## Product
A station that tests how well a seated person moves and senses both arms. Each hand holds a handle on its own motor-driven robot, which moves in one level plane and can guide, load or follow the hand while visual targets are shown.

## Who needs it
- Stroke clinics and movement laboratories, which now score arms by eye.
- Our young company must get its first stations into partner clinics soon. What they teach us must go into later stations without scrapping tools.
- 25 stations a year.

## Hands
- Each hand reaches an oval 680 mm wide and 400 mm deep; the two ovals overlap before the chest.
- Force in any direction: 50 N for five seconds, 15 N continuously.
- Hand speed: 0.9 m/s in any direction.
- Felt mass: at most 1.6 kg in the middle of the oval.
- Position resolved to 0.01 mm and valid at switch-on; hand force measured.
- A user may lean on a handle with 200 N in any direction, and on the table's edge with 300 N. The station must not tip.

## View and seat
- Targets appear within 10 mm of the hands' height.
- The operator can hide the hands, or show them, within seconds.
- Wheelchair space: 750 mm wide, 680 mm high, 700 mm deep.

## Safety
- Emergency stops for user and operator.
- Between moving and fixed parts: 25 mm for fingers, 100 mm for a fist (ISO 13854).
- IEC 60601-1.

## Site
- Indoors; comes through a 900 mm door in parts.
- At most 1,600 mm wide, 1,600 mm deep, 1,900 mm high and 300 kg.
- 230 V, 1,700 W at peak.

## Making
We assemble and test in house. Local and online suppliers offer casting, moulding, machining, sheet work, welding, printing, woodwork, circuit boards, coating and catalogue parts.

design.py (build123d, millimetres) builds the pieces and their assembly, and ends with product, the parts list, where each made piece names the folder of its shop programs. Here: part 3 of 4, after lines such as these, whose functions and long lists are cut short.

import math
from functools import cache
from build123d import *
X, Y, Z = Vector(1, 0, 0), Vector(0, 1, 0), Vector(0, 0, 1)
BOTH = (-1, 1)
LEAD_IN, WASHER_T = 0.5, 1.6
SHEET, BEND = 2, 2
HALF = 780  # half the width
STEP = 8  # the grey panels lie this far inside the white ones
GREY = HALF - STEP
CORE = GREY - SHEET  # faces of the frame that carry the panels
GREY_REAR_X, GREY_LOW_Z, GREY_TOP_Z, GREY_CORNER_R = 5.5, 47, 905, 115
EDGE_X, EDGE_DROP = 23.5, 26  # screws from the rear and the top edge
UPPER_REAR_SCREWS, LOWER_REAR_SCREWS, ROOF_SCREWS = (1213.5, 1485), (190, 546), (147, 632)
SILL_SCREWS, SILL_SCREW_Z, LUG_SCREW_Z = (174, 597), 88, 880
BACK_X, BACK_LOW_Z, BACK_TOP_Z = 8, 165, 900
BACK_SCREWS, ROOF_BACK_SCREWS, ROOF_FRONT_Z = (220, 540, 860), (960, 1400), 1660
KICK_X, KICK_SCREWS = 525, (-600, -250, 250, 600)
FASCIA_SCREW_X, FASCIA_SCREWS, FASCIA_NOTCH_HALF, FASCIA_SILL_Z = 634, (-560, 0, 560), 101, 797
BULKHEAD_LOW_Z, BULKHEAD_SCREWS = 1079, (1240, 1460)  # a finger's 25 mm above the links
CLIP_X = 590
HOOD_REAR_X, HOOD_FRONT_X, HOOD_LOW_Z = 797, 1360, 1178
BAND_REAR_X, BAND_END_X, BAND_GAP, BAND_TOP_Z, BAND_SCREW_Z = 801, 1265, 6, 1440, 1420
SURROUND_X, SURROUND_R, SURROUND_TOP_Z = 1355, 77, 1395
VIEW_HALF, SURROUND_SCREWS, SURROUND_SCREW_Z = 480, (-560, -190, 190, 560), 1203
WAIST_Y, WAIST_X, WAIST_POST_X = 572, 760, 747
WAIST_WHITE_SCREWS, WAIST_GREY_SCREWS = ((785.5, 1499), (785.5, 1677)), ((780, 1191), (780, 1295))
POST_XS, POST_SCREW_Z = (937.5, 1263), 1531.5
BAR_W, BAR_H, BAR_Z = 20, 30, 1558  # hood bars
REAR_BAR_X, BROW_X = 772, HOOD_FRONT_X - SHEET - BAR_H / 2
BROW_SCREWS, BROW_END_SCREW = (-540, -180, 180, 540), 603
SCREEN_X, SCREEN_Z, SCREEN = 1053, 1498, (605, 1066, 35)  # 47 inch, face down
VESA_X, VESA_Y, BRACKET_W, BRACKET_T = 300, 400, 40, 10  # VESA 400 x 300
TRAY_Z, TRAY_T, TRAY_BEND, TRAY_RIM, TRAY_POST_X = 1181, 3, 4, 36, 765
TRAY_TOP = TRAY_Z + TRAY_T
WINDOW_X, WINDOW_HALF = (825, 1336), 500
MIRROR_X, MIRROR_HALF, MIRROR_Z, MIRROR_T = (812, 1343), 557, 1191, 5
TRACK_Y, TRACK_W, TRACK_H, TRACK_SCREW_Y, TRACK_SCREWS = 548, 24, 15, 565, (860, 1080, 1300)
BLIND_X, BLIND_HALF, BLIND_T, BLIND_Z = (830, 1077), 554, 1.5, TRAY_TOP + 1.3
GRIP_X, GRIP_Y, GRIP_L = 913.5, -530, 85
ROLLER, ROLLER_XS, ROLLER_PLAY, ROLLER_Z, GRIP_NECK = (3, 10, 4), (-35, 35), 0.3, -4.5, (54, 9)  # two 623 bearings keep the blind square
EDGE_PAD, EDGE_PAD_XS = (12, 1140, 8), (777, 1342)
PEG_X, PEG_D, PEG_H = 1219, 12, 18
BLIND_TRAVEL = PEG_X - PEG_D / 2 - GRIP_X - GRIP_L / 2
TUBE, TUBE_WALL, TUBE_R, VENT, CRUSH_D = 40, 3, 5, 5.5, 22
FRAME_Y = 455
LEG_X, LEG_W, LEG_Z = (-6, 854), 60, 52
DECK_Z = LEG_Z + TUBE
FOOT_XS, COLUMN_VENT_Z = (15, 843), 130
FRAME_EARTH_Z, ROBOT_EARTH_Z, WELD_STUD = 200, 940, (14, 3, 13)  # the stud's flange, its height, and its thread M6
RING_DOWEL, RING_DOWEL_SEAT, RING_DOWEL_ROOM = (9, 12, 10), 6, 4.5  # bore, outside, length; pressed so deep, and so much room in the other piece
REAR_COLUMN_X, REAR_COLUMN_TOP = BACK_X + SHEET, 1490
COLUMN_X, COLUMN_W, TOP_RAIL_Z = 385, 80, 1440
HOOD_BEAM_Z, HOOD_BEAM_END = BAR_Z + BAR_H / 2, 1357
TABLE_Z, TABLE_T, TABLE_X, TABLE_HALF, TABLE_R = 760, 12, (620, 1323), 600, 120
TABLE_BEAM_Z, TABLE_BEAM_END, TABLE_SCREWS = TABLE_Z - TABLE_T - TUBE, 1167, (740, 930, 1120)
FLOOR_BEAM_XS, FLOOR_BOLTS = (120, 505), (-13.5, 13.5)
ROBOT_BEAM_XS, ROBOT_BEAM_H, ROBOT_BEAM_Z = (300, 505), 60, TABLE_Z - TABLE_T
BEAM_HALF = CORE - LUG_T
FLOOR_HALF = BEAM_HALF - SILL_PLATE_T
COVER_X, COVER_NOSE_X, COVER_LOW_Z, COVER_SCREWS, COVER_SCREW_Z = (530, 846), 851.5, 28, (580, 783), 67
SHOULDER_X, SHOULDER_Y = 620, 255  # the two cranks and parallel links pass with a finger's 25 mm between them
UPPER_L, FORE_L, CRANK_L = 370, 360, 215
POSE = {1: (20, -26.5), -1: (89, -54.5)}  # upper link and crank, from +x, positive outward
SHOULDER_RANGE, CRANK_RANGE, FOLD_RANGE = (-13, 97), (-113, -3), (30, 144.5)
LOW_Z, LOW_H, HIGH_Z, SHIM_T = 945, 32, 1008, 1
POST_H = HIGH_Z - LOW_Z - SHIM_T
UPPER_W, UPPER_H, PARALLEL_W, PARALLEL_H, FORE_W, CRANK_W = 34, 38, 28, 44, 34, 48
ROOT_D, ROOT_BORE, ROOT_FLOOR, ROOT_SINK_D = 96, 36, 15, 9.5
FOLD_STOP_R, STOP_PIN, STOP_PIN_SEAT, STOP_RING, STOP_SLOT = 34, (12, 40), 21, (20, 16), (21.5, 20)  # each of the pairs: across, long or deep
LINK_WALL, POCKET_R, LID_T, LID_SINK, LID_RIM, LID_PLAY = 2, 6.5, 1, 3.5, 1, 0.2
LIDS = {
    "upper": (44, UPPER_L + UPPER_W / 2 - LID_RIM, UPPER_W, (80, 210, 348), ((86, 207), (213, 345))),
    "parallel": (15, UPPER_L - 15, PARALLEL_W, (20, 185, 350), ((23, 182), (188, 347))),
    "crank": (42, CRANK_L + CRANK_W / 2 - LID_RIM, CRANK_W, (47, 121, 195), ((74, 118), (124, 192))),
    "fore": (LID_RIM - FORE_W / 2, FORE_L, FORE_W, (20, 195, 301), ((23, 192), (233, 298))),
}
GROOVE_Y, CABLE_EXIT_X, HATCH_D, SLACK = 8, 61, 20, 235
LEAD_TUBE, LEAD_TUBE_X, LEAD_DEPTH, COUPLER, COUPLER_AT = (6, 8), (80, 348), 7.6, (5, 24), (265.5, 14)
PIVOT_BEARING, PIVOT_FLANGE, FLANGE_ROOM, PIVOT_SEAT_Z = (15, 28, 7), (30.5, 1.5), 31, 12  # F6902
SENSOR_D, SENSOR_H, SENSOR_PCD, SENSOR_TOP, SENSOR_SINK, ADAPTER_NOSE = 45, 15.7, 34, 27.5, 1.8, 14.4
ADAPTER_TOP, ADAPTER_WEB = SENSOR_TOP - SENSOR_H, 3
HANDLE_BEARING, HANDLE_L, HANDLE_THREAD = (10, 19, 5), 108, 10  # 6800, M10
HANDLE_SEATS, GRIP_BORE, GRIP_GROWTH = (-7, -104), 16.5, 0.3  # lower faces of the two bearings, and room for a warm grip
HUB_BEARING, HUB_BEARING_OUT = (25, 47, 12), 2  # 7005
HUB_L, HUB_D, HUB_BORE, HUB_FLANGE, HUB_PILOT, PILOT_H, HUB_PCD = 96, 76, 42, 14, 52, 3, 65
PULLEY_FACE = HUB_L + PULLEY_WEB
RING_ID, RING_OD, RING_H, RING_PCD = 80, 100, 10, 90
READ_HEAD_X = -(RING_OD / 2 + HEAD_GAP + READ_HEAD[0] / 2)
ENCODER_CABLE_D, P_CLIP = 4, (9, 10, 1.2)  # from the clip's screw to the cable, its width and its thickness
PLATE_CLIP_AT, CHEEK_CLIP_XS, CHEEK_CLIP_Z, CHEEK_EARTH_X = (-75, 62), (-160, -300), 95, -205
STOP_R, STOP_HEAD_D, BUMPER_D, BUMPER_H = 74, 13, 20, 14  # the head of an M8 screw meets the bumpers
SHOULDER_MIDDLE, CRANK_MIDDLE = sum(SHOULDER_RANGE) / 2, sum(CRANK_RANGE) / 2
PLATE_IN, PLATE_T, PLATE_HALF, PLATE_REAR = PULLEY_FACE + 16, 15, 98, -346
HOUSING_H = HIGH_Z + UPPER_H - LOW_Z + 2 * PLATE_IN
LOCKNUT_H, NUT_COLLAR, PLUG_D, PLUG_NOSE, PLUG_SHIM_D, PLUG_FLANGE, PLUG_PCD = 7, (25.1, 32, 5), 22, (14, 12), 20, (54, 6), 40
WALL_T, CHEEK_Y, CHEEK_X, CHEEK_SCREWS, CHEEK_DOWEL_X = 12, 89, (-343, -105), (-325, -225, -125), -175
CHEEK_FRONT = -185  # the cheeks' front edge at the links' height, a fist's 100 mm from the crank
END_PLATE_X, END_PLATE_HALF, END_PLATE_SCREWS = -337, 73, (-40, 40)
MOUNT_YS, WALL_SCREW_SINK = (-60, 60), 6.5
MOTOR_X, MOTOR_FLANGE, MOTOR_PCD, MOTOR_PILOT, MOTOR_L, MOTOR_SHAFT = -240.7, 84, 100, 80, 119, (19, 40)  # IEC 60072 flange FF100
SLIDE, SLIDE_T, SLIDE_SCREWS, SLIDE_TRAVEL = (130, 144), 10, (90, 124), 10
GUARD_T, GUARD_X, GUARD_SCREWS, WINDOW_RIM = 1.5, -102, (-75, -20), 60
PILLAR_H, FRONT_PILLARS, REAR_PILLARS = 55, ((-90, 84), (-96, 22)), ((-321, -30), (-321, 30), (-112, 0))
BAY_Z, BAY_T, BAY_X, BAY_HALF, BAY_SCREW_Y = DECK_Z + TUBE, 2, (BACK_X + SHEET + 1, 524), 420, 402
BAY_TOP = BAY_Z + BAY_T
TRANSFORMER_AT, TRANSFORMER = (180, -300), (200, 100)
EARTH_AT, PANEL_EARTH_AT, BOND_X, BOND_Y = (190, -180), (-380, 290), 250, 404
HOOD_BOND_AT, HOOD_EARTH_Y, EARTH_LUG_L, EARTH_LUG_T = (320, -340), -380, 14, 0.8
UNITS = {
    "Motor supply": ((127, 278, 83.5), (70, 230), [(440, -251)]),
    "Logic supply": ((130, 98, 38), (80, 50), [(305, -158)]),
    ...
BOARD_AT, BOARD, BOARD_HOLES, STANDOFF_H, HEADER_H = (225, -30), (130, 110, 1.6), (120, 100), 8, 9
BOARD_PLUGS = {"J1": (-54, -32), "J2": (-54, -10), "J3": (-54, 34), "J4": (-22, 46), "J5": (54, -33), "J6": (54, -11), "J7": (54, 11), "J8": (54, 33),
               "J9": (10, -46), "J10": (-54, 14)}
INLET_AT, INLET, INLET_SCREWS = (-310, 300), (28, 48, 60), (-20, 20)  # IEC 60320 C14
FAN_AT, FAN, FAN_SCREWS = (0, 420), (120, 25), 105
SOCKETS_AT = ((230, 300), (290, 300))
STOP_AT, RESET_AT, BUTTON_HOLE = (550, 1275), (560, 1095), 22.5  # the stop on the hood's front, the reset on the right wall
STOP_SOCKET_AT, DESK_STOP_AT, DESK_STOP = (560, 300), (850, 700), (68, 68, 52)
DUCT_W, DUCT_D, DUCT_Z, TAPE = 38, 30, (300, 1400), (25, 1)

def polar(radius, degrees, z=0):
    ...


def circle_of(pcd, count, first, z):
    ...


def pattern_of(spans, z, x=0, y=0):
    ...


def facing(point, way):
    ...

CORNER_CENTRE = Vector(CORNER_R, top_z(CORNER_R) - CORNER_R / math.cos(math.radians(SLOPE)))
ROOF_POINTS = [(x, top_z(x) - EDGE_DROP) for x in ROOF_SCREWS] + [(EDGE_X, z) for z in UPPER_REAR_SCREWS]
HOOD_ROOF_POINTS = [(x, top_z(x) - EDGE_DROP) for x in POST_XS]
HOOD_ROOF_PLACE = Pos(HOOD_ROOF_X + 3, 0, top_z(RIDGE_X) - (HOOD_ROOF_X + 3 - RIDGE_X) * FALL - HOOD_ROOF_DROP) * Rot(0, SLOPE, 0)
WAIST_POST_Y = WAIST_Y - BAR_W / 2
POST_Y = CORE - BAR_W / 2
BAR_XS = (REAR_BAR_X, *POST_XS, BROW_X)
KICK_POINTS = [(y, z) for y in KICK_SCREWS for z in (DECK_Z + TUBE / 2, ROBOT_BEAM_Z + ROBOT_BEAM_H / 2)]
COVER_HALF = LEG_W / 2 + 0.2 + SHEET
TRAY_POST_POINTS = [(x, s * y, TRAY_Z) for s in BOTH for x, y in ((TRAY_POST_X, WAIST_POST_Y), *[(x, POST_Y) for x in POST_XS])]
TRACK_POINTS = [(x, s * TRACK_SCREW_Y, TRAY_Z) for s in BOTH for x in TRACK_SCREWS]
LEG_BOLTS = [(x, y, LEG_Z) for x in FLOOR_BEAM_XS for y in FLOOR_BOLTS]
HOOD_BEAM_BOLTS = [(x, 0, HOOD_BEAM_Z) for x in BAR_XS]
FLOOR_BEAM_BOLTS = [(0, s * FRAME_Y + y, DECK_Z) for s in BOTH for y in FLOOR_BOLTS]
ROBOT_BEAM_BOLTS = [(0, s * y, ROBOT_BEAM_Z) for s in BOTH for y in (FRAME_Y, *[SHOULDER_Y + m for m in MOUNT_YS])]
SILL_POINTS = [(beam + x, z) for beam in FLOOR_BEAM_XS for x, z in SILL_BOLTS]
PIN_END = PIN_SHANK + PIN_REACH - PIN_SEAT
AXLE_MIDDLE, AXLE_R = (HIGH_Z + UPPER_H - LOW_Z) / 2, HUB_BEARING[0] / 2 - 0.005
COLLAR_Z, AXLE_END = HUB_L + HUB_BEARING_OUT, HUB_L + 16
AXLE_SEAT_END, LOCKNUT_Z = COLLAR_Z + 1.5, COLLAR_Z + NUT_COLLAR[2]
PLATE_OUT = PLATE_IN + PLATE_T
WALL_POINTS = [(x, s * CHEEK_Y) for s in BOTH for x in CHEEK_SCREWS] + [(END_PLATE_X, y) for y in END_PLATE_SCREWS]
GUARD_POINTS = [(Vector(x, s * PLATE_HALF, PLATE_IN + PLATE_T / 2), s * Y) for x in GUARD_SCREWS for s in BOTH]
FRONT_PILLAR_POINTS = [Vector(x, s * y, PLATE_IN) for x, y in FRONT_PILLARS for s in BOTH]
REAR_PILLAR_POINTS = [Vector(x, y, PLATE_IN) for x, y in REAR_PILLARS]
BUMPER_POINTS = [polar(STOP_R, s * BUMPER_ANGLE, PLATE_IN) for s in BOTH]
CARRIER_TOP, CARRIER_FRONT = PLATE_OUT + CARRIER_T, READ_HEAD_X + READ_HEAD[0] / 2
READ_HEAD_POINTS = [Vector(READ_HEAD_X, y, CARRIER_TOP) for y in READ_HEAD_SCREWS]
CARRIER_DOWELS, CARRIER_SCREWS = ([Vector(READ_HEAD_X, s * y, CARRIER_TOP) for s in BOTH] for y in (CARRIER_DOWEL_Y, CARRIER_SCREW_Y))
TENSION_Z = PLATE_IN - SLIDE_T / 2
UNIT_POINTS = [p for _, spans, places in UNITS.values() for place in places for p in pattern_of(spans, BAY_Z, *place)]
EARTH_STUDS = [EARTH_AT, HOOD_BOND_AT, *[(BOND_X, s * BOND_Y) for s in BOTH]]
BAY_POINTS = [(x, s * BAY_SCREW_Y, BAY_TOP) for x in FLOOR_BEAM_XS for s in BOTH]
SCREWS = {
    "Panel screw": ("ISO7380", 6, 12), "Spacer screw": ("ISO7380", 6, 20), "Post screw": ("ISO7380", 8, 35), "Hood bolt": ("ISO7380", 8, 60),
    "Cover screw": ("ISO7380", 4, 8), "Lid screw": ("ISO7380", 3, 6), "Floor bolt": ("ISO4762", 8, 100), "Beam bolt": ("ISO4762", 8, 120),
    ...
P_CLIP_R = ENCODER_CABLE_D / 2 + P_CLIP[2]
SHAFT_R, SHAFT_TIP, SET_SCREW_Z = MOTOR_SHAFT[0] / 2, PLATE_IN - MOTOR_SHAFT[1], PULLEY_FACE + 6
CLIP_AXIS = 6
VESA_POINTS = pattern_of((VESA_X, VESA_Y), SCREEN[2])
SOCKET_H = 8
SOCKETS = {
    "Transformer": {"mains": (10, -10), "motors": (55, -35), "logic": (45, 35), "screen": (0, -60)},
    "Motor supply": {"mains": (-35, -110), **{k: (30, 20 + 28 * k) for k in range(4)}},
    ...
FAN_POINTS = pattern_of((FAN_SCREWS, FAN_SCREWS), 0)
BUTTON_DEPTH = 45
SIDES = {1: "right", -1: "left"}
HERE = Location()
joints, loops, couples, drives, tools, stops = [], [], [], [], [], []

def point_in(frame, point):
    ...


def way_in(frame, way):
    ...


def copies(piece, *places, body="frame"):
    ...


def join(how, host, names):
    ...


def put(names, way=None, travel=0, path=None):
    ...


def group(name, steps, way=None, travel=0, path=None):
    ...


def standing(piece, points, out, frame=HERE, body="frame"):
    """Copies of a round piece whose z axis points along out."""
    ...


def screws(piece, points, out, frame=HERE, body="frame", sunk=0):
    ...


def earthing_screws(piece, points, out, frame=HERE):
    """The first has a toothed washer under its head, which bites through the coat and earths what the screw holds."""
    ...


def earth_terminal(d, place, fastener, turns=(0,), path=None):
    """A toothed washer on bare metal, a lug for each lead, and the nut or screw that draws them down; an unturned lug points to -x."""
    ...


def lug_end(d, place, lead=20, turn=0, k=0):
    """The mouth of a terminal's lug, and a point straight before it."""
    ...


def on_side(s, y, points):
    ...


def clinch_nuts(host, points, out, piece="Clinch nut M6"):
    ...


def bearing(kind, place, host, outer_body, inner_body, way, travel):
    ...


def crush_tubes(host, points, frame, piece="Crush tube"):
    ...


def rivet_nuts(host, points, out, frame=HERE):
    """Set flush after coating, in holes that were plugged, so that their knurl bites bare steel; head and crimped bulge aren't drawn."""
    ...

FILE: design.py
def column_studs(s):
    """The flanges of the two earth studs on a main column: one for the lead from the tray, one for the leads to the robot and the fascia."""
    return [Location(Plane(origin=(x + out.X * WELD_STUD[1], s * FRAME_Y, z), x_dir=Z * -out.X, z_dir=out))
            for x, z, out in ((COLUMN_X, FRAME_EARTH_Z, -X), (COLUMN_X + COLUMN_W, ROBOT_EARTH_Z, X))]


def side_frame(s):
    plane = Pos(0, s * FRAME_Y, 0)
    leg, rear, main = (copies(piece, plane) for piece in ("Leg", "Rear column", "Main column"))
    rails = copies("Rail", plane * Pos(0, 0, TABLE_BEAM_Z), plane * Pos(0, 0, TOP_RAIL_Z))
    table_beam, hood_beam = copies("Table beam", plane), copies("Hood beam", plane)
    join("weld", leg, rear + main)
    join("weld", rear, rails)
    join("weld", main, rails + table_beam + hood_beam)
    plug = lambda piece, host, point, out: put(join("press", host, copies(piece, plane * Location(Plane(origin=point, x_dir=Y, z_dir=out)))), out, 20)
    feet = lambda z: [(x, 0, z) for x in FOOT_XS]
    return [
        put(leg), put(rear + main, Z, 60), put(rails, Y, 60), put(table_beam, X, 60), put(hood_beam, Z, 60),
        crush_tubes(leg, LEG_BOLTS, plane), crush_tubes(hood_beam, HOOD_BEAM_BOLTS, plane),
        *[crush_tubes(host, [(x, 0, TABLE_BEAM_Z)], plane, piece) for host, x, piece in zip((rails, table_beam), ROBOT_BEAM_XS, ("Crush tube", "Locating tube"))],
        *[put(join("weld", main, copies("Weld stud", place * Pos(0, 0, -WELD_STUD[1]))), way_in(place, Z), 20) for place in column_studs(s)],
        plug("Leg plug", leg, (LEG_X[0], 0, LEG_Z + TUBE / 2), -X),
        plug("Tube plug", table_beam, (TABLE_BEAM_END, 0, TABLE_BEAM_Z + TUBE / 2), X),
        plug("Tube plug", rear, (REAR_COLUMN_X + TUBE / 2, 0, REAR_COLUMN_TOP), Z),
        put(join("crimp", leg, standing("Rivet nut", feet(LEG_Z), Z, plane)), -Z, 25),
        *[rivet_nuts(leg, on_side(k, LEG_W / 2, [(x, COVER_SCREW_Z) for x in COVER_SCREWS]), Y * k, plane) for k in BOTH],
        rivet_nuts(rear, [(REAR_COLUMN_X, 0, z) for z in BACK_SCREWS + ROOF_BACK_SCREWS], -X, plane),
        put(standing("Foot nut", feet(LEG_Z - 1.5), -Z, plane), -Z, 15),
        put(standing("Levelling foot", feet(0), Z, plane), -Z, 40),
    ]


def bolted(piece, points, grip):
    """Bolts from below through two tubes, with washer and nut on top."""
    raised = lambda more: [Vector(p) + Z * (grip + more) for p in points]
    path = [Z * 120, Y * 1300]
    return [screws(piece, points, -Z), put(standing("Washer M8", raised(0), Z), path=path), put(standing("Frame nut", raised(WASHER_T), Z), path=path)]


def locating_tubes(beam, x):
    """The front robot beam's ring dowels point down into the side frames and up into the two robots, and the bolts pass through them."""
    tubes, dowels = [], []
    for _, y, z in ROBOT_BEAM_BOLTS:
        way = -Z if abs(y) == FRAME_Y else Z
        place = facing((x, y, z + ROBOT_BEAM_H * (way.Z < 0)), way)
        tube = join("weld", beam, copies("Long locating tube", place))
        dowels.append(put(join("press", tube, copies("Ring dowel", place * Pos(0, 0, ROBOT_BEAM_H - RING_DOWEL_SEAT))), way, 15))
        tubes += tube
    return [put(tubes, Z, ROBOT_BEAM_H + 5), *dowels]

def frame():
    steps = side_frame(-1) + group("right side frame", side_frame(1), Y, 100)
    ends = lambda x, inner=BEAM_HALF, outer=CORE: (Pos(x, inner, 0), Pos(x, -outer, 0))
    beams, sills = copies("Floor beam", *[Pos(x, 0, 0) for x in FLOOR_BEAM_XS]), copies("Sill", *ends(0))
    for beam, x in zip(beams, FLOOR_BEAM_XS):
        plates = join("weld", [beam], copies("Sill plate", *ends(x, FLOOR_HALF, BEAM_HALF)))
        some = [put([beam]), crush_tubes([beam], FLOOR_BEAM_BOLTS, Pos(x, 0, 0)), put(plates[:1], Y, 20), put(plates[1:], -Y, 20)]
        steps += group(f"floor beam at {x}", some, path=[Z * 15, X * 10, Y * 1300])
    for sill, s in zip(sills, (1, -1)):
        steps += [put([sill], Y * s, 20), put(standing("Washer M6", on_side(s, FLOOR_HALF, SILL_POINTS), -s * Y), -s * Y, 10),
                  screws("Panel screw", on_side(s, FLOOR_HALF - WASHER_T, SILL_POINTS), -s * Y)]
    steps += [rivet_nuts([beam], [(x, s * BAY_SCREW_Y, BAY_Z) for s in BOTH], Z) for beam, x in zip(beams, FLOOR_BEAM_XS)]
    steps.append(rivet_nuts(beams[1:], [(KICK_X, y, DECK_Z + TUBE / 2) for y in KICK_SCREWS], X))
    steps += bolted("Floor bolt", [(x, s * FRAME_Y + y, LEG_Z) for x in FLOOR_BEAM_XS for s in BOTH for y in FLOOR_BOLTS], 2 * TUBE)
    for x in ROBOT_BEAM_XS:
        beam = copies("Robot beam", Pos(x, 0, 0))
        lugs = join("weld", beam, copies("Panel lug", *ends(x)))
        tubes = locating_tubes(beam, x) if x == ROBOT_BEAM_XS[1] else [crush_tubes(beam, ROBOT_BEAM_BOLTS, Pos(x, 0, 0), "Long crush tube")]
        steps += group(f"robot beam at {x}", [put(beam), put(lugs[:1], Y, 20), put(lugs[1:], -Y, 20), *tubes], path=[Z * 15, Y * 1300])
    steps.append(rivet_nuts(beam, [(KICK_X, y, ROBOT_BEAM_Z + ROBOT_BEAM_H / 2) for y in KICK_SCREWS], X))
    return steps + bolted("Beam bolt", [(x, s * FRAME_Y, TABLE_BEAM_Z) for x in ROBOT_BEAM_XS for s in BOTH], TUBE + ROBOT_BEAM_H)


def link_frames(s):
    """Upper link, crank, parallel link and forelink of the arm on side s."""
    upper, crank = (s * a for a in POSE[s])
    shoulder = Vector(SHOULDER_X, s * SHOULDER_Y)
    return (Location(shoulder + Z * HIGH_Z, upper), Location(shoulder + Z * LOW_Z, crank),
            Location(shoulder + polar(CRANK_L, crank, HIGH_Z), upper), Location(shoulder + polar(UPPER_L, upper, LOW_Z), crank))


def stage_frame(s, up):
    """z runs outward from the link: up for the upper link's drive, down for the crank's."""
    return Pos(SHOULDER_X, s * SHOULDER_Y, HIGH_Z + UPPER_H if up > 0 else LOW_Z) * Rot(0 if up > 0 else 180, 0, 0)


def turning_frame(s, up):
    return stage_frame(s, up) * Rot(0, 0, up * s * POSE[s][up < 0])


def closed_lid(piece, link, frame, body, bonded_to=None, face_z=0):
    """The links that twist under a load on the handle have their lids bonded as well, which closes their section."""
    way = Z if face_z else -Z
    low = face_z - LID_SINK if face_z else LID_SINK - LID_T
    cover = copies(piece, frame * Pos(0, 0, low), body=body)
    return [put(join("glue", bonded_to, cover) if bonded_to else cover, way, 20),
            screws("Lid screw", [(x, 0, low + LID_T * bool(face_z)) for x in LIDS[link][3]], way, frame, body, 4)]


def clipped_coupler(label, host, place, way, travel, body="frame"):
    clip = join("glue", host, copies("Cable clip", place, body=body))
    coupler = join("clamp", clip, copies("Lead coupler", place, body=body))
    return group(label + " coupler", [put(clip), put(coupler, way_in(place, X), COUPLER[1])], way, travel)


def pivot_bearings(link, frame, x, top, body, pin_body, spacer):
    width = PIVOT_BEARING[2]
    return [bearing("Pivot bearing", frame * Pos(x, 0, PIVOT_SEAT_Z), link, body, pin_body, -Z, 30),
            put(copies(spacer, frame * Pos(x, 0, PIVOT_SEAT_Z + width), body=pin_body), Z, 60),
            put(copies("Pivot preload shim", frame * Pos(x, 0, top - width - SHIM_T), body=pin_body), Z, 20),
            bearing("Pivot bearing", frame * Pos(x, 0, top) * Rot(180, 0, 0), link, body, pin_body, Z, 20)]


def hub_on_link(s, up, link, body):
    spin, out = turning_frame(s, up), Z * up
    hub = copies("Hub", spin, body=body)
    dowels = [put(join("press", hub, copies("Hub dowel", spin * Pos(HUB_PCD / 2, 0, z - 6), body=body)), way, 15) for z, way in ((0, -out), (HUB_L, out))]
    seats = (-HUB_BEARING_OUT, HUB_L + HUB_BEARING_OUT - HUB_BEARING[2])
    near, far = (bearing("Hub bearing", spin * Pos(0, 0, z), hub, body, "frame", way, 20) for z, way in zip(seats, (-out, out)))
    spacer = put(copies("Hub spacer", spin * Pos(0, 0, seats[0] + HUB_BEARING[2])), out, 100)
    shim = put(copies("Hub preload shim", spin * Pos(0, 0, seats[1] - SHIM_T)), out, 20)
    return [*group(body + " hub", [put(hub), *dowels, near, spacer, shim, far], out, 40),
            screws("Link screw", circle_of(HUB_PCD, 6, 30, -ROOT_FLOOR), -Z, spin, body, (UPPER_H if up > 0 else POST_H) - ROOT_FLOOR)]


def pulley_on_hub(s, up, body):
    spin, out = turning_frame(s, up), Z * up
    pulley, middle = copies("Joint pulley", spin, body=body), SHOULDER_MIDDLE if up > 0 else CRANK_MIDDLE
    stop = screws("Stop screw", [polar(STOP_R, -up * s * middle, PULLEY_FACE)], Z, spin, body)
    return pulley, stop["put"], [put(pulley, out, 60), screws("Pulley screw", circle_of(HUB_PCD, 6, 30, PULLEY_FACE + PILOT_H), Z, spin, body), stop,
                                 put(copies("Encoder ring", spin * Pos(0, 0, PULLEY_FACE), body=body), out, 40),
                                 screws("Encoder screw", circle_of(RING_PCD, 6, 0, PULLEY_FACE + RING_H - 3.5), Z, spin, body, 4)]


def drive_deck(s, up, axis, pulley, stop):
    """A housing plate with its motor, belt, bumpers and belt cover; also names the drive and the stops of that axis."""
    stage, out, rotor_body = stage_frame(s, up), Z * up, axis + " rotor"
    motor = stage * Pos(MOTOR_X, 0, 0)
    plate, slide = copies("Housing plate", stage), copies("Motor plate", motor)
    case, rotor = copies("Motor", motor), copies("Motor rotor", motor, body=rotor_body)
    pinion, belt = copies("Motor pulley", motor, body=rotor_body), copies("Belt", stage)
    bumpers = standing("Joint bumper", BUMPER_POINTS, -Z, stage)
    motor_steps = [put(case + rotor), put(pinion, -out, 50), screws("Set screw", [(0, SHAFT_R + SCREWS["Set screw"][2], SET_SCREW_Z)], Y, motor, rotor_body)]
    steps = [
        put(plate), put(slide, -out, 20), put(standing("Washer M6", pattern_of(SLIDE_SCREWS, PLATE_OUT), Z, motor), out, 10),
        screws("Clamp screw", pattern_of(SLIDE_SCREWS, PLATE_OUT + WASHER_T), Z, motor), *group(axis + " motor", motor_steps, out, 80),
        screws("Housing screw", circle_of(MOTOR_PCD, 4, 45, PLATE_IN + 10), Z, motor),
        put(bumpers, -out, 15), screws("Bumper screw", [p + Z * PLATE_T for p in BUMPER_POINTS], Z, stage),
        {"put": belt, "in_place": "wound"},  # the endless belt is looped over the pinion's flange
        put(standing("Cover pillar", FRONT_PILLAR_POINTS + REAR_PILLAR_POINTS, -Z, stage), -out, 15),
        put(copies("Belt cover", stage * Pos(0, 0, PLATE_IN - PILLAR_H - GUARD_T)), -out, 15),
        screws("Cover screw", [p - Z * (PILLAR_H + GUARD_T) for p in REAR_PILLAR_POINTS], -Z, stage),
    ]
    joints.append({"name": rotor_body, "type": "hinge", "on": "frame", "moves": rotor_body, "at": point_in(motor, Z * PLATE_IN), "axis": Z * s})
    couples.append({"follows": rotor_body, "drive": axis, "between": pinion + pulley, "belt": belt[0]})
    drives.append({"joint": axis, "by": case + rotor, "rated": 8, "peak": 24, "speed": 286, "brake": False})
    for end, bumper in zip(SHOULDER_RANGE if up > 0 else CRANK_RANGE, bumpers[::up * s]):
        stops.append({"joint": axis, "at": end - POSE[s][up < 0], "between": [*stop, bumper]})
    return steps


def axle_plug(s, up):
    """The steps for the plug with its three screws, for its shim, and for the screw that draws the axle against it."""
    stage, top = stage_frame(s, up), PLATE_OUT + PLUG_FLANGE[1]
    plug = [put(copies("Axle plug", stage), Z * up, 50), screws("Housing screw", circle_of(PLUG_PCD, 3, 0, top), Z, stage)]
    return plug, put(copies("Plug shim", stage * Pos(0, 0, AXLE_END)), Z, 40), screws("Axle screw", [Z * top], Z, stage)


def wall_screws(s, up):
    return screws("Housing screw", [(*p, PLATE_OUT - WALL_SCREW_SINK) for p in WALL_POINTS], Z, stage_frame(s, up), sunk=7)


def p_clips(s, up):
    """Where the encoder's cable is held: on the plate's outer face, and twice on the outer cheek."""
    stage, out = stage_frame(s, up), Y * up * s
    return [stage * Pos(PLATE_CLIP_AT[0], out.Y * PLATE_CLIP_AT[1], PLATE_OUT) * Rot(0, 0, 180),
            *[stage * Location(Plane(origin=Vector(x, 0, CHEEK_CLIP_Z) + out * (CHEEK_Y + WALL_T / 2), x_dir=Z, z_dir=out)) for x in CHEEK_CLIP_XS]]


def closed_drive(s, up):
    """What goes on each drive of the shut housing: read head, tension screw, covers, guard and the encoder cable's clips."""
    stage, out, face = stage_frame(s, up), Z * up, PLATE_IN - PILLAR_H
    carrier = copies("Head carrier", stage)
    head = [put(carrier), put(join("press", carrier, standing("Housing dowel", CARRIER_DOWELS, -Z, stage)), out, 25),
            put(copies("Read head", stage * Pos(READ_HEAD_X, 0, PLATE_IN) * Rot(180, 0, 0)), -out, 20), screws("Read head screw", READ_HEAD_POINTS, Z, stage)]
    halves = ((stage * Pos(0, 0, face - GUARD_T), Y), (stage * Pos(0, 0, face) * Rot(180, 0, 0), -Y))
    steps = [*group(carrier[0] + " with read head", head, out, 40), screws("Carrier screw", CARRIER_SCREWS, Z, stage),
             screws("Tension screw", [(END_PLATE_X - WALL_T / 2, 0, TENSION_Z)], -X, stage),
             *[put(copies("Pulley cover", place), way_in(stage, way), 110) for place, way in halves],
             screws("Cover screw", [p - Z * (PILLAR_H + GUARD_T) for p in FRONT_PILLAR_POINTS], -Z, stage), put(copies("Belt guard", stage), out, 80),
             *[screws("Cover screw", [p + way * GUARD_T for p, way in GUARD_POINTS if way.Y == k], Y * k, stage) for k in BOTH]]
    for place in p_clips(s, up):
        steps += [put(copies("P-clip", place), way_in(place, Z), 15), screws("Cover screw", [Z * 2 * P_CLIP[2]], Z, place)]
    return steps


def cheek_earth(s):
    return Location(Plane(origin=(SHOULDER_X + CHEEK_EARTH_X, s * (SHOULDER_Y + CHEEK_Y + WALL_T / 2), LOW_Z + AXLE_MIDDLE), x_dir=-Z, z_dir=s * Y))


def forelink_with_sensor(frame, name):
    body, tip = name["forelink"], frame * Pos(FORE_L, 0, 0)
    link = copies("Forelink", frame, body=body)
    wall = frame * Location(Plane(origin=(COUPLER_AT[0], FORE_W / 2 - LINK_WALL, COUPLER_AT[1]), x_dir=X, z_dir=-Y))
    return [put(link), *clipped_coupler(body, link, wall, -Z, 40, body), *pivot_bearings(link, frame, 0, POST_H, body, name["upper link"], "Long spacer"),
            *pivot_bearings(link, frame, CRANK_L, LOW_H, body, name["parallel link"], "Short spacer"),
            put(copies("Force sensor", tip, body=body), -Z, 40), screws("Sensor screw", circle_of(SENSOR_PCD, 3, 0, LOW_H - SENSOR_SINK), Z, tip, body, 4),
            put(copies("Sensor adapter", tip, body=body), -Z, 30), screws("Sensor screw", circle_of(SENSOR_PCD, 3, 60, ADAPTER_TOP - ADAPTER_WEB), -Z, tip, body, 12)]


def handle(frame, name):
    body, grip_body, tip = name["forelink"], name["handle"], frame * Pos(FORE_L, 0, 0)
    spindle, grip = copies("Handle spindle", tip, body=body), copies("Grip", tip, body=grip_body)
    upper, lower = (bearing("Handle bearing", tip * Pos(0, 0, z), grip, grip_body, body, way, 30) for z, way in zip(HANDLE_SEATS, (Z, -Z)))
    tools.append({"on": grip[0], "at": point_in(tip, Z * -HANDLE_L / 2), "payload_kg": 4})  # a resting arm
    return [*group(grip_body + " on its spindle", [put(spindle), upper, put(grip, -Z, 120), lower], -Z, 30),
            put(copies("Handle cap", tip, body=body), -Z, 20), screws("Cap screw", [(0, 0, -HANDLE_L - 2)], -Z, tip, body)]


def arm_joints(s, name):
    upper, crank, parallel, fore = link_frames(s)
    a, b = POSE[s]
    side, axis = SIDES[s], Z * s
    hinge = lambda joint, on, moves, point, **more: joints.append({"name": f"{side} {joint}", "type": "hinge", "on": on, "moves": name[moves], "at": point, "axis": axis, **more})
    # Each drive swings through its whole range when the other stands square to the middle of that range.
    half_fold = sum(FOLD_RANGE) / 2
    hinge("shoulder", "frame", "upper link", upper.position, range=[v - a for v in SHOULDER_RANGE], after={f"{side} crank": SHOULDER_MIDDLE - half_fold - b})
    hinge("crank", "frame", "crank", crank.position, range=[v - b for v in CRANK_RANGE], after={f"{side} shoulder": CRANK_MIDDLE + half_fold - a})
    # The loop moves elbow and crank pin, and the fold stop ends their swing at FOLD_RANGE; they are listed without a range
    hinge("elbow", name["upper link"], "forelink", fore.position)
    hinge("crank pin", name["crank"], "parallel link", parallel.position)
    hinge("handle spin", name["forelink"], "handle", point_in(fore, X * FORE_L))
    loops.append({"between": [name["parallel link"], name["forelink"]], "at": point_in(parallel, X * UPPER_L), "axis": axis})


def arm(s, name, middle):
    """The linkage on its axle."""
    side = SIDES[s]
    upper, crank, parallel, fore = link_frames(s)
    crank_link, upper_link = copies("Crank", crank, body=name["crank"]), copies("Upper link", upper, body=name["upper link"])
    crank_steps = hub_on_link(s, -1, crank_link, name["crank"])
    upper_steps = hub_on_link(s, 1, upper_link, name["upper link"])
    crank_steps = [put(crank_link), *pivot_bearings(crank_link, crank, CRANK_L, POST_H, name["crank"], name["parallel link"], "Long spacer"), *crank_steps]
    upper_lid = closed_lid("Upper link lid", "upper", upper, name["upper link"], upper_link, UPPER_H)
    tube = copies("Lead tube", upper * facing((LEAD_TUBE_X[0], GROOVE_Y, UPPER_H - LEAD_DEPTH), X), body=name["upper link"])
    post = join("press", upper_link, copies("Stop pin", upper * Pos(-FOLD_STOP_R, 0, STOP_PIN_SEAT - STOP_PIN[1]), body=name["upper link"]))
    ring = join("press", post, copies("Stop ring", upper * Pos(-FOLD_STOP_R, 0, -1.5 - STOP_RING[1]), body=name["upper link"]))
    upper_steps = [put(upper_link), put(post, -Z, 25), put(ring, -Z, 20), put(tube, Z, 20), *upper_lid, *upper_steps]
    steps = [put(copies("Axle", middle))]
    for up, label, some in ((-1, "crank with hub", crank_steps), (1, "upper link with hub", upper_steps)):
        steps += group(f"{side} {label}", some, Z * up, 200)
        steps += [put(standing(piece, [Z * z], Z, stage_frame(s, up)), Z * up, 40) for piece, z in (("Nut collar", COLLAR_Z), ("Locknut", LOCKNUT_Z))]

    pin = lambda frame, x, body: put(copies("Pivot pin", frame * Pos(x, 0, PIVOT_SEAT_Z), body=name[body]), -Z, 90)
    shim = lambda frame, x, body: put(copies("Pivot shim", frame * Pos(x, 0, POST_H), body=name[body]), Z, 10)
    steps += group(side + " forelink with sensor", forelink_with_sensor(fore, name) + [shim(fore, 0, "upper link")], -Z, 70)
    elbow_pin = pin(fore, 0, "upper link")
    bush = join("press", elbow_pin["put"], copies("Cable bush", fore * Pos(0, 0, PIVOT_SEAT_Z + PIN_END), body=name["upper link"]))
    hatches = [join("snap", upper_lid[0]["put"], copies(piece, upper * Pos(x, 0, UPPER_H - LID_SINK), body=name["upper link"]))
               for piece, x in (("Blanking plug", UPPER_L), ("Grommet", CABLE_EXIT_X))]
    # The sensor's lead is pushed through pin and tube after the elbow pin is in, and before bush, plug and grommet.
    steps += [elbow_pin, put(bush, Z, 30), *[put(hatch, Z, 10) for hatch in hatches], shim(crank, CRANK_L, "parallel link"),
              put(copies("Pivot post", fore * Pos(CRANK_L, 0, LOW_H), body=name["parallel link"]), Z, 40)]
    parallel_link = copies("Parallel link", parallel, body=name["parallel link"])
    parallel_steps = [put(parallel_link), *closed_lid("Parallel link lid", "parallel", parallel, name["parallel link"], parallel_link)]
    steps += group(side + " parallel link with lid", parallel_steps, Z, 60)
    return steps + [pin(crank, CRANK_L, "parallel link"), pin(fore, CRANK_L, "parallel link"),
                    *closed_lid("Crank lid", "crank", crank, name["crank"], crank_link), *closed_lid("Forelink lid", "fore", fore, name["forelink"]), *handle(fore, name)]


def robot(s):
    """The housing is stacked upward: lower deck, walls, the arm on the lower plug's nose, and the upper deck on the cheeks' dowels."""
    side = SIDES[s]
    name = {part: f"{side} {part}" for part in ("upper link", "crank", "parallel link", "forelink", "handle")}
    middle = Pos(SHOULDER_X, s * SHOULDER_Y, LOW_Z + AXLE_MIDDLE)
    arm_joints(s, name)
    arm_steps, decks = arm(s, name, middle), {}
    for up, axis, body in ((-1, "crank", "crank"), (1, "shoulder", "upper link")):
        pulley, stop, some = pulley_on_hub(s, up, name[body])
        arm_steps += some
        decks[up] = drive_deck(s, up, f"{side} {axis}", pulley, stop)

    plug, shim, axle_screw = axle_plug(s, -1)
    steps, cheeks = [*decks[-1], *plug, shim], []
    for k in BOTH:
        cheek = copies("Cheek", middle * Pos(0, k * CHEEK_Y, 0) * Rot(90, 0, 0))
        dowels = [put(join("press", cheek, standing("Housing dowel", [(CHEEK_DOWEL_X, k * CHEEK_Y, up * (HOUSING_H / 2 - 9))], Z * up, middle)), Z * up, 15) for up in BOTH]
        steps += group(cheek[0] + " with dowels", [put(cheek), *dowels], Z, 80)
        cheeks += cheek
    steps += [put(copies("End plate", middle * Pos(END_PLATE_X, 0, 0) * Rot(0, 90, 0) * Rot(0, 0, 90)), Z, HOUSING_H + 15), wall_screws(s, -1),
              *group(side + " arm", arm_steps, Z, HOUSING_H + 30), axle_screw, *group(side + " upper deck", decks[1], Z, 80), wall_screws(s, 1)]
    plug, shim, axle_screw = axle_plug(s, 1)
    steps += [shim, *plug, axle_screw, *closed_drive(s, -1), *closed_drive(s, 1), *earth_terminal(4, cheek_earth(s), "Cover screw")]
    clip = middle * Location(Plane(origin=(CHEEK_FRONT - 20, s * (CHEEK_Y - WALL_T / 2), CLIP_Z - middle.position.Z), x_dir=X, z_dir=-s * Y))
    steps += clipped_coupler(side + " housing", cheeks[s > 0:], clip, -s * Y, 20)
    mounts = [(x, s * SHOULDER_Y + y, ROBOT_BEAM_Z) for x in ROBOT_BEAM_XS for y in MOUNT_YS]
    return [*group(side + " robot", steps, path=[Z * 150, X * 1150]), put(standing("Washer M8", mounts, -Z), -Z, 10),
            screws("Robot bolt", [Vector(p) - Z * WASHER_T for p in mounts], -Z)]


CLIP_Z = HIGH_Z + UPPER_H + 25
POWER_DUCT_X, SIGNAL_DUCT_X, DUCT_Y = COLUMN_X + COLUMN_W / 2, REAR_COLUMN_X + TUBE / 2 + 1, FRAME_Y - TUBE / 2 - TAPE[1]
TRAY_EARTHS = [Pos(*p, BAY_TOP) * Rot(0, 0, 180 * (p != EARTH_AT)) for p in EARTH_STUDS]
BACK_EARTH = Location(Plane(origin=(BACK_X + SHEET, *PANEL_EARTH_AT), x_dir=Z, z_dir=X))
FASCIA_EARTH, HOOD_EARTH = Pos(FASCIA_SCREW_X, -FRAME_Y, TABLE_Z + SHEET), Pos(REAR_BAR_X, HOOD_EARTH_Y, HOOD_BEAM_Z) * Rot(0, 0, -90)


def electrics():
    tray = copies("Electronics tray", HERE)
    stud = join("press", tray, standing("Clinch stud", [(*p, BAY_Z) for p in EARTH_STUDS], Z))
    standoffs = join("press", tray, standing("Standoff", pattern_of(BOARD_HOLES, BAY_Z, *BOARD_AT), Z))
    units = [name for unit, (_, _, places) in UNITS.items() for name in copies(unit, *[Pos(*p, BAY_TOP) for p in places])]
    steps = [put(tray), put(stud + standoffs, -Z, 20), put(units + copies("Transformer", Pos(*TRANSFORMER_AT, BAY_TOP)), Z, 130),
             screws("Tray screw, thread lock", UNIT_POINTS, -Z), screws("Transformer screw", [(*TRANSFORMER_AT, BAY_Z)], -Z),
             put(copies("Stop board", Pos(*BOARD_AT, BAY_Z + STANDOFF_H)), Z, 130), screws("Lid screw", pattern_of(BOARD_HOLES, BAY_Z + STANDOFF_H + BOARD[2], *BOARD_AT), Z),
             *[step for place in TRAY_EARTHS for step in earth_terminal(4, place, "Earth nut")]]
    steps = [*group("electronics", steps, path=[Z * 15, X * -600]), screws("Panel screw", BAY_POINTS, Z, sunk=130)]
    for k, s in enumerate(BOTH):
        low, high = column_studs(s)
        steps += earth_terminal(6, low, "Stud nut", path=[X * -20, Y * s * 300]) + earth_terminal(6, high, "Stud nut", (0, 180) if s < 0 else (0,))
        for column, x in (("Main column", POWER_DUCT_X), ("Rear column", SIGNAL_DUCT_X)):
            tape = join("glue", [f"{column}-{k + 1}"], copies("Foam tape", Pos(x, s * (DUCT_Y + TAPE[1] / 2), DUCT_Z[0])))
            duct = join("glue", tape, copies("Cable duct", Pos(x, s * DUCT_Y, 0) * Rot(0, 0, 180 if s > 0 else 0)))
            steps += [put(tape, -s * Y, 40), put(duct, -s * Y, 40)]
    return steps


def table():
    under = [Vector(x, s * FRAME_Y, TABLE_Z - TABLE_T - TUBE_WALL) for x in TABLE_SCREWS for s in BOTH]
    fascia = copies("Fascia", HERE)
    fascia_steps = [put(fascia), put(join("press", fascia, copies("Clinch stud", FASCIA_EARTH * Pos(0, 0, -SHEET))), -Z, 20), *earth_terminal(4, FASCIA_EARTH, "Earth nut")]
    return [put(copies("Kick panel", HERE), X, 700), *earthing_screws("Panel screw", [(KICK_X + SHEET, *p) for p in KICK_POINTS], X),
            put(copies("Table", HERE), X, 850), put(standing("Washer M4", under, -Z), -Z, TUBE), screws("Table screw", [p - Z * 0.8 for p in under], -Z, sunk=TUBE),
            *group("fascia", fascia_steps, path=[X * 110, Y * 1400]), screws("Table screw", [(FASCIA_SCREW_X, y, TABLE_Z + SHEET) for y in FASCIA_SCREWS], Z)]


def mirror_tray():
    tray = copies("Mirror tray", HERE)
    peg_point = (PEG_X, GRIP_Y)
    steps = [put(tray), clinch_nuts(tray, [(SURROUND_X - SHEET - TRAY_T, y, SURROUND_SCREW_Z) for y in SURROUND_SCREWS], -X),
             put(join("press", tray, standing("Clinch stud", [(*peg_point, TRAY_TOP)], -Z)), Z, 20)]
    peg, grip = standing("Blind stop", [(*peg_point, TRAY_Z)], -Z), copies("Blind grip", Pos(GRIP_X, GRIP_Y, BLIND_Z), body="blind")
    pads = join("glue", tray, copies("Mirror pad", *[Pos(x, 0, TRAY_TOP) for x in (MIRROR_X[0] + 5, WINDOW_X[1] + 5)]))
    mirror = copies("Half-silvered mirror", Pos(sum(MIRROR_X) / 2, 0, MIRROR_Z))
    for pad in pads:
        join("glue", [pad], mirror)
    tracks = [copies("Track", Pos(TRACK_SCREWS[1], s * TRACK_Y, TRAY_TOP) * Rot(0, 0, 0 if s > 0 else 180)) for s in BOTH]
    spots = [Vector(GRIP_X + x, GRIP_Y, BLIND_Z + ROLLER_Z) for x in ROLLER_XS]
    rollers = [copies("Roller outer ring", Pos(p), body=f"roller {k}") + copies("Roller inner ring", Pos(p), body="blind") for k, p in enumerate(spots, 1)]
    grip_steps = [put(grip), put(join("press", grip, standing("Grip insert", spots, Z, body="blind")), Z, 15)]
    edges = join("glue", tray, copies("Edge pad", *[Pos(x, 0, TRAY_Z - EDGE_PAD[2]) for x in EDGE_PAD_XS]))
    # The blind lies level, and the friction of its weight keeps it where it is left.
    joints.append({"name": "blind", "type": "slide", "on": "frame", "moves": "blind", "at": [GRIP_X, GRIP_Y, BLIND_Z], "axis": X, "range": [0, BLIND_TRAVEL]})
    joints.extend({"name": f"roller {k}", "type": "hinge", "on": "blind", "moves": f"roller {k}", "at": p, "axis": Z} for k, p in enumerate(spots, 1))
    stops.extend([{"joint": "blind", "at": 0, "between": rollers[0][:1] + tray}, {"joint": "blind", "at": BLIND_TRAVEL, "between": grip + peg}])
    return [*steps, put(peg, -Z, 15), put(edges, -Z, 15), put(pads, Z, 40), *group("blind grip", grip_steps, -Z, 20), *[put(roller, Z, 40) for roller in rollers],
            put(standing("Washer M3", [p + Z * ROLLER[2] for p in spots], Z, body="blind"), Z, 40), put(copies("Blind", HERE, body="blind"), Z, 50),
            screws("Grip screw", [(GRIP_X + x, GRIP_Y, BLIND_Z + BLIND_T) for x in ROLLER_XS], Z, body="blind"), put(mirror, Z, 40),
            put(tracks[0], -Y, 150), put(tracks[1], Y, 150), screws("Track screw", TRACK_POINTS, -Z)]


def hood():
    bars = copies("Rear bar", Pos(REAR_BAR_X, 0, BAR_Z)) + copies("Cross bar", *[Pos(x, 0, BAR_Z) for x in POST_XS]) + copies("Brow bar", Pos(BROW_X, 0, BAR_Z))
    bracket_z, hangers = SCREEN_Z + SCREEN[2], [Vector(x, s * VESA_Y / 2, HOOD_BEAM_Z) for x in BAR_XS[:3] for s in BOTH]
    screen = [put(copies("Screen", Pos(SCREEN_X, 0, SCREEN_Z))), put(copies("Screen bracket", *[Pos(0, s * VESA_Y / 2, bracket_z) for s in BOTH]), Z, 20),
              screws("Housing screw", [(SCREEN_X + x, y, bracket_z + BRACKET_T) for x, y, _ in VESA_POINTS], Z)]
    steps = [put(bars, Y, 1400), *[step for x in BAR_XS for step in earthing_screws("Hood bolt", [(x, s * FRAME_Y, HOOD_BEAM_Z + TUBE) for s in BOTH], Z)],
             *earth_terminal(6, HOOD_EARTH, "Panel screw"),
             *group("screen", screen, path=[Z * -20, X * 700]), put(standing("Washer M6", hangers, Z), Z, 10), screws("Bracket screw", [p + Z * WASHER_T for p in hangers], Z)]
    for s in BOTH:
        posts = copies("Hood post", *[Pos(x, s * POST_Y, 0) for x in POST_XS]) + copies("Waist post", Pos(0, s * WAIST_POST_Y, 0))
        steps.append(put(posts, Y * s, 150))
        for x, y in (*[(x, CORE) for x in POST_XS], (REAR_BAR_X, WAIST_Y)):
            steps += earthing_screws("Post screw", [(x, s * y, BAR_Z)], Y * s)
    steps += [*group("mirror tray", mirror_tray(), path=[Z * -45, X * 700]), *earthing_screws("Panel screw", TRAY_POST_POINTS, -Z)]
    return steps + [put(copies("Bulkhead", HERE), Y, 1400), *earthing_screws("Panel screw", [(WAIST_POST_X - SHEET, s * WAIST_POST_Y, z) for s in BOTH for z in BULKHEAD_SCREWS], -X)]


def panel_device(piece, point, out):
    return [put(standing(piece, [point], out), out, BUTTON_DEPTH + 5), put(standing("Ring nut", [Vector(point) - out * SHEET], -out), -out, BUTTON_DEPTH + 5)]

def grey_covers():
    back = copies("Back panel", HERE)
    inlet, fan = (Location(Plane(origin=(x, *p), x_dir=Y * way.X, z_dir=way)) for x, p, way in ((BACK_X, INLET_AT, -X), (BACK_X + SHEET, FAN_AT, X)))
    rear_points = [(EDGE_X, z) for z in LOWER_REAR_SCREWS]
    steps = [put(back), *[clinch_nuts(back, on_side(s, CORE - SHEET, rear_points), -s * Y) for s in BOTH],
             clinch_nuts(back, [(BACK_X + SHEET, INLET_AT[0] + y, INLET_AT[1]) for y in INLET_SCREWS], X, "Clinch nut M3"),
             put(join("press", back, standing("Clinch stud", [Z * -SHEET], Z, BACK_EARTH)), -X, 20), *earth_terminal(4, BACK_EARTH, "Earth nut"),
             put(copies("Mains inlet", inlet), -X, 70), screws("Sensor screw", [(x, 0, 3) for x in INLET_SCREWS], Z, inlet),
             put(join("press", ["Mains inlet-1"], copies("Inlet boot", inlet)), X, 30),
             put(copies("Fan", fan), X, 40), screws("Fan screw", [(x, y, -SHEET) for x, y, _ in FAN_POINTS], -Z, fan),
             put(standing("Fan nut", [(x, y, FAN[1]) for x, y, _ in FAN_POINTS], Z, fan), X, 15),
             *[step for p in SOCKETS_AT for step in panel_device("Data socket", (BACK_X, *p), -X)], *panel_device("Stop socket", (BACK_X, *STOP_SOCKET_AT), -X)]
    steps = [*group("back panel", steps, -X, 100), screws("Panel screw", [(BACK_X, s * FRAME_Y, z) for s in BOTH for z in BACK_SCREWS], -X)]
    for s, side in SIDES.items():
        cover_points = [(x, COVER_SCREW_Z) for x in COVER_SCREWS]
        steps.append(put(copies("Leg cover " + side, Pos(0, s * FRAME_Y, 0)), X, 350))
        steps += [screws("Panel screw", on_side(s, FRAME_Y + COVER_HALF, cover_points), Y * s),
                  *earthing_screws("Panel screw", on_side(s, FRAME_Y - COVER_HALF, cover_points), -s * Y), put(copies("Lower side " + side, HERE), Y * s, 100),
                  *[step for points in (rear_points, [(x, SILL_SCREW_Z) for x in SILL_SCREWS], *[[(x, LUG_SCREW_Z)] for x in ROBOT_BEAM_XS])
                    for step in earthing_screws("Panel screw", on_side(s, GREY, points), Y * s)],
                  put(copies("Hood band " + side, HERE), Y * s, 150),
                  *earthing_screws("Panel screw", on_side(s, GREY, [(x, BAND_SCREW_Z) for x in POST_XS]) + on_side(s, WAIST_Y + SHEET, WAIST_GREY_SCREWS), Y * s)]
    surround = [put(copies("Viewing surround", HERE)), *panel_device("Emergency stop button", (SURROUND_X, *STOP_AT), X)]
    return steps + [*group("viewing surround", surround, X, 100), *earthing_screws("Panel screw", [(SURROUND_X, y, SURROUND_SCREW_Z) for y in SURROUND_SCREWS], X)]


def white_covers():
    roof, hood_roof = copies("Roof", HERE), copies("Hood roof", HOOD_ROOF_PLACE)
    inner, rear_points = HALF - 2 * SHEET, [(s * FRAME_Y, z) for s in BOTH for z in ROOF_BACK_SCREWS]
    steps = [put(standing("Panel spacer", [(REAR_COLUMN_X, *p) for p in rear_points], -X), -X, 20),
             *group("roof", [put(roof), *[clinch_nuts(roof, on_side(s, inner, ROOF_POINTS), -s * Y) for s in BOTH]], -X, 800),
             screws("Spacer screw", [(0, *p) for p in rear_points], -X), *earthing_screws("Panel screw", [(WAIST_POST_X - SHEET, s * WAIST_POST_Y, ROOF_FRONT_Z) for s in BOTH], -X),
             put(copies("Hood front", HERE), X, 40), *earthing_screws("Panel screw", [(HOOD_FRONT_X, y, BAR_Z) for y in BROW_SCREWS], X)]
    post_points = [(x, POST_SCREW_Z) for x in POST_XS]
    for s, side in SIDES.items():
        steps += [put(standing("Panel spacer", on_side(s, CORE, post_points) + on_side(s, WAIST_Y, WAIST_WHITE_SCREWS), Y * s), Y * s, 20),
                  put(copies("Hood side " + side, HERE), Y * s, 150),
                  screws("Spacer screw", on_side(s, HALF, post_points) + on_side(s, WAIST_Y + SHEET + STEP, WAIST_WHITE_SCREWS), Y * s),
                  *earthing_screws("Panel screw", [(HOOD_FRONT_X, s * BROW_END_SCREW, BAR_Z)], X)]
    steps += group("hood roof", [put(hood_roof), *[clinch_nuts(hood_roof, on_side(s, inner, HOOD_ROOF_POINTS), -s * Y) for s in BOTH]], Z, 120)
    for s, side in SIDES.items():
        skin = copies("Upper side " + side, HERE)
        rib = copies("Corner rib", Pos(CORNER_CENTRE.X, s * (HALF - SHEET) + SHEET * (s < 0), CORNER_CENTRE.Y) * Rot(90, 0, 0))
        clip = copies("Panel clip", Pos(CLIP_X, s * (HALF - SHEET), GREY_TOP_Z) * Rot(0, 0, 180 if s > 0 else 0))
        some = [put(skin), put(join("glue", skin, rib + clip), -s * Y, 20)]
        if s > 0:
            some += panel_device("Reset button", (RESET_AT[0], HALF, RESET_AT[1]), Y)
        steps += [*earthing_screws("Panel screw", on_side(s, HALF, HOOD_ROOF_POINTS), Y * s), *group(side + " upper side", some, path=[Z * 17, Y * s * 120]),
                  *earthing_screws("Panel screw", on_side(s, HALF, ROOF_POINTS), Y * s)]
    return steps


# ---------------------------------------------------------------- cables


def run(d, *points, finish="black rubber"):
    """A cable through corner points, with bends of 3.5 diameters; a point is (x, y, z) on the frame, or (body, point)."""
    marks = [p if isinstance(p, tuple) and isinstance(p[0], str) else ("frame", p) for p in points]
    spots = [Vector(p) for _, p in marks]
    ways = [(b - a).normalized() for a, b in zip(spots, spots[1:])]
    through = [[marks[0][0], spots[0], ways[0]]]
    for k in range(1, len(spots) - 1):
        half = math.radians(ways[k - 1].get_angle(ways[k])) / 2
        back = min(max(3.5 * d * math.tan(half), d), 0.48 * (spots[k] - spots[k - 1]).length, 0.48 * (spots[k + 1] - spots[k]).length)
        through += [[marks[k][0], spots[k] - ways[k - 1] * back, ways[k - 1]], [marks[k][0], spots[k] + ways[k] * back, ways[k]]]
    return {"d": d, "finish": finish, "through": [*through, [marks[-1][0], spots[-1], ways[-1]]]}


def socket(unit, name, k=0):
    (x, y), height = (TRANSFORMER_AT, TRANSFORMER[1]) if unit == "Transformer" else (UNITS[unit][2][k], UNITS[unit][0][2])
    return Vector(x, y, BAY_TOP + height + SOCKET_H) + Vector(SOCKETS[unit][name])


def board_plug(name):
    return Vector(*BOARD_AT, BAY_Z + STANDOFF_H + BOARD[2] + HEADER_H) + Vector(BOARD_PLUGS[name])


def level(point, z):
    return Vector(point.X, point.Y, z)


def over(d, start, end, z, **more):
    return run(d, start, level(start, z), level(end, z), end, **more)


def from_back(d, start, end, **more):
    return run(d, start, start + X * 60, level(end, start.Z), end, **more)


def ducted(end, z, duct_x, s, top):
    """From a socket in the bay up a duct, to where the cable leaves it."""
    y = s * (DUCT_Y - 12)
    return [end, level(end, z), (duct_x, s * (DUCT_Y - 90), z), (duct_x, y, z), (duct_x, y, top)]


def sensor_cables(s):
    """The sensor's own tail, the lead through the arm, which plugs in at both ends, and the fixed lead to the computer.

    The arm's lead runs through forelink, elbow pin and upper link, and in a loop round the hub that is slack over the shoulder's whole range.
    """
    upper, _, _, fore = link_frames(s)
    in_fore = lambda *p: (SIDES[s] + " forelink", point_in(fore, p))
    in_upper = lambda *p: (SIDES[s] + " upper link", point_in(upper, p))
    low, high, mid, half = LID_SINK + 2.5, UPPER_H - LEAD_DEPTH, SENSOR_TOP - 5, COUPLER[1] / 2
    coupled = lambda way: [in_fore(COUPLER_AT[0] + way * x, y, z) for x, y, z in
                           ((half, FORE_W / 2 - LINK_WALL - CLIP_AXIS, COUPLER_AT[1]), (half + 5, FORE_W / 2 - LINK_WALL - CLIP_AXIS, COUPLER_AT[1]), (half + 16, GROOVE_Y, low))]
    clip = Vector(SHOULDER_X + CHEEK_FRONT - 20, s * (SHOULDER_Y + CHEEK_Y - WALL_T / 2 - CLIP_AXIS), CLIP_Z)
    start, end, lane = point_in(upper, (CABLE_EXIT_X, 0, CLIP_Z - HIGH_Z)), clip + X * 115, SIGNAL_DUCT_X + 13
    bight = (end - start).normalized().cross(Z * s) * ((SLACK - (end - start).length) / 2)
    return [run(2.5, in_fore(FORE_L - SENSOR_D / 2 - 6, 0, mid), in_fore(FORE_L - 35, 0, mid), in_fore(FORE_L - 49, GROOVE_Y, low), *coupled(1)[::-1]),
            run(2.5, *coupled(-1), in_fore(12, GROOVE_Y, low), in_fore(0, 0, low), in_fore(0, 0, 40), in_upper(UPPER_L, 0, high), in_upper(UPPER_L - 16, GROOVE_Y, high),
                in_upper(CABLE_EXIT_X + 12, GROOVE_Y, high), in_upper(CABLE_EXIT_X, 0, high - 4), *[(SIDES[s] + " upper link", p) for p in (start, start + bight)],
                end + bight, end, clip + X * half),
            run(2.5, clip - X * half, clip - X * 35, (lane, clip.Y, CLIP_Z), *ducted(socket("Real-time computer", s), 375, lane, s, CLIP_Z)[::-1])]


def encoder_cable(s, up, end):
    """Leaves the read head outward through its carrier, so that none of it lies in the belt's room, and is clipped round the plate's edge and along the outer cheek."""
    stage, side, lane = stage_frame(s, up), up * s, SIGNAL_DUCT_X - 1 + 2.5 * up
    on_plate, first, last = (stage.inverse() * place * Pos(P_CLIP[0], 0, P_CLIP_R) for place in p_clips(s, up))
    (x, _, z), crown, wide = on_plate.position, CARRIER_TOP + 26, side * (PLATE_HALF + 18)
    way = [point_in(stage, p) for p in ((READ_HEAD_X, 0, PLATE_IN + 6), (READ_HEAD_X, 0, crown), (x, side * 20, crown), (x, side * 42, z), (x, wide, z),
                                        (x, wide, first.position.Z), first.position + X * 22, last.position)]
    return run(ENCODER_CABLE_D, *way[:-1], (lane, way[-1].Y, way[-1].Z), *ducted(end, 445 + 5 * up, lane, s, way[-1].Z)[::-1], finish="grey rubber")


def earth_leads(inlet):
    """From the inlet to tray and back panel, from the tray to each side frame and to the hood, and from the side frames to the robots and the fascia."""
    inlet_stud, hood_stud, *frame_studs = TRAY_EARTHS
    lane, above = POWER_DUCT_X - 14, HOOD_BEAM_Z + 27
    back, tray, bar = lug_end(4, BACK_EARTH, 50), lug_end(4, hood_stud), lug_end(6, HOOD_EARTH)
    high, fascia = lug_end(6, column_studs(-1)[1], 50, 180, 1), lug_end(4, FASCIA_EARTH, 30)
    leads = [[inlet + Vector(0, 2, -4), inlet + Vector(40, 2, -4), (108, EARTH_AT[1], 270), *lug_end(4, inlet_stud, 26)[::-1]],
             [inlet + Vector(0, -2, -4), inlet + Vector(40, -2, -4), back[0] + X * 96, back[1] + X * 50, *back[::-1]],
             [tray[0], *ducted(tray[1], 312, lane, -1, 1450), (lane, -310, above), (REAR_BAR_X - 40, -310, above), *bar[::-1]],
             [*high, level(fascia[1], high[1].Z), *fascia[::-1]]]
    for s, stud in zip(BOTH, frame_studs):
        low, high = column_studs(s)
        tray, column, cheek = lug_end(4, stud, 26), lug_end(6, low, 42), lug_end(4, cheek_earth(s), 30)
        leads += [[*tray, (BOND_X + 60, s * BOND_Y, BAY_TOP + 45), (BOND_X + 90, s * FRAME_Y, BAY_TOP + 45), column[1] - X * 24, *column[::-1]],
                  [lug_end(6, high)[0], level(lug_end(6, high)[0], cheek[1].Z), level(lug_end(6, high)[0] - s * Y * 70, cheek[1].Z), *cheek[::-1]]]
    return [run(3, *points, finish="green rubber") for points in leads]
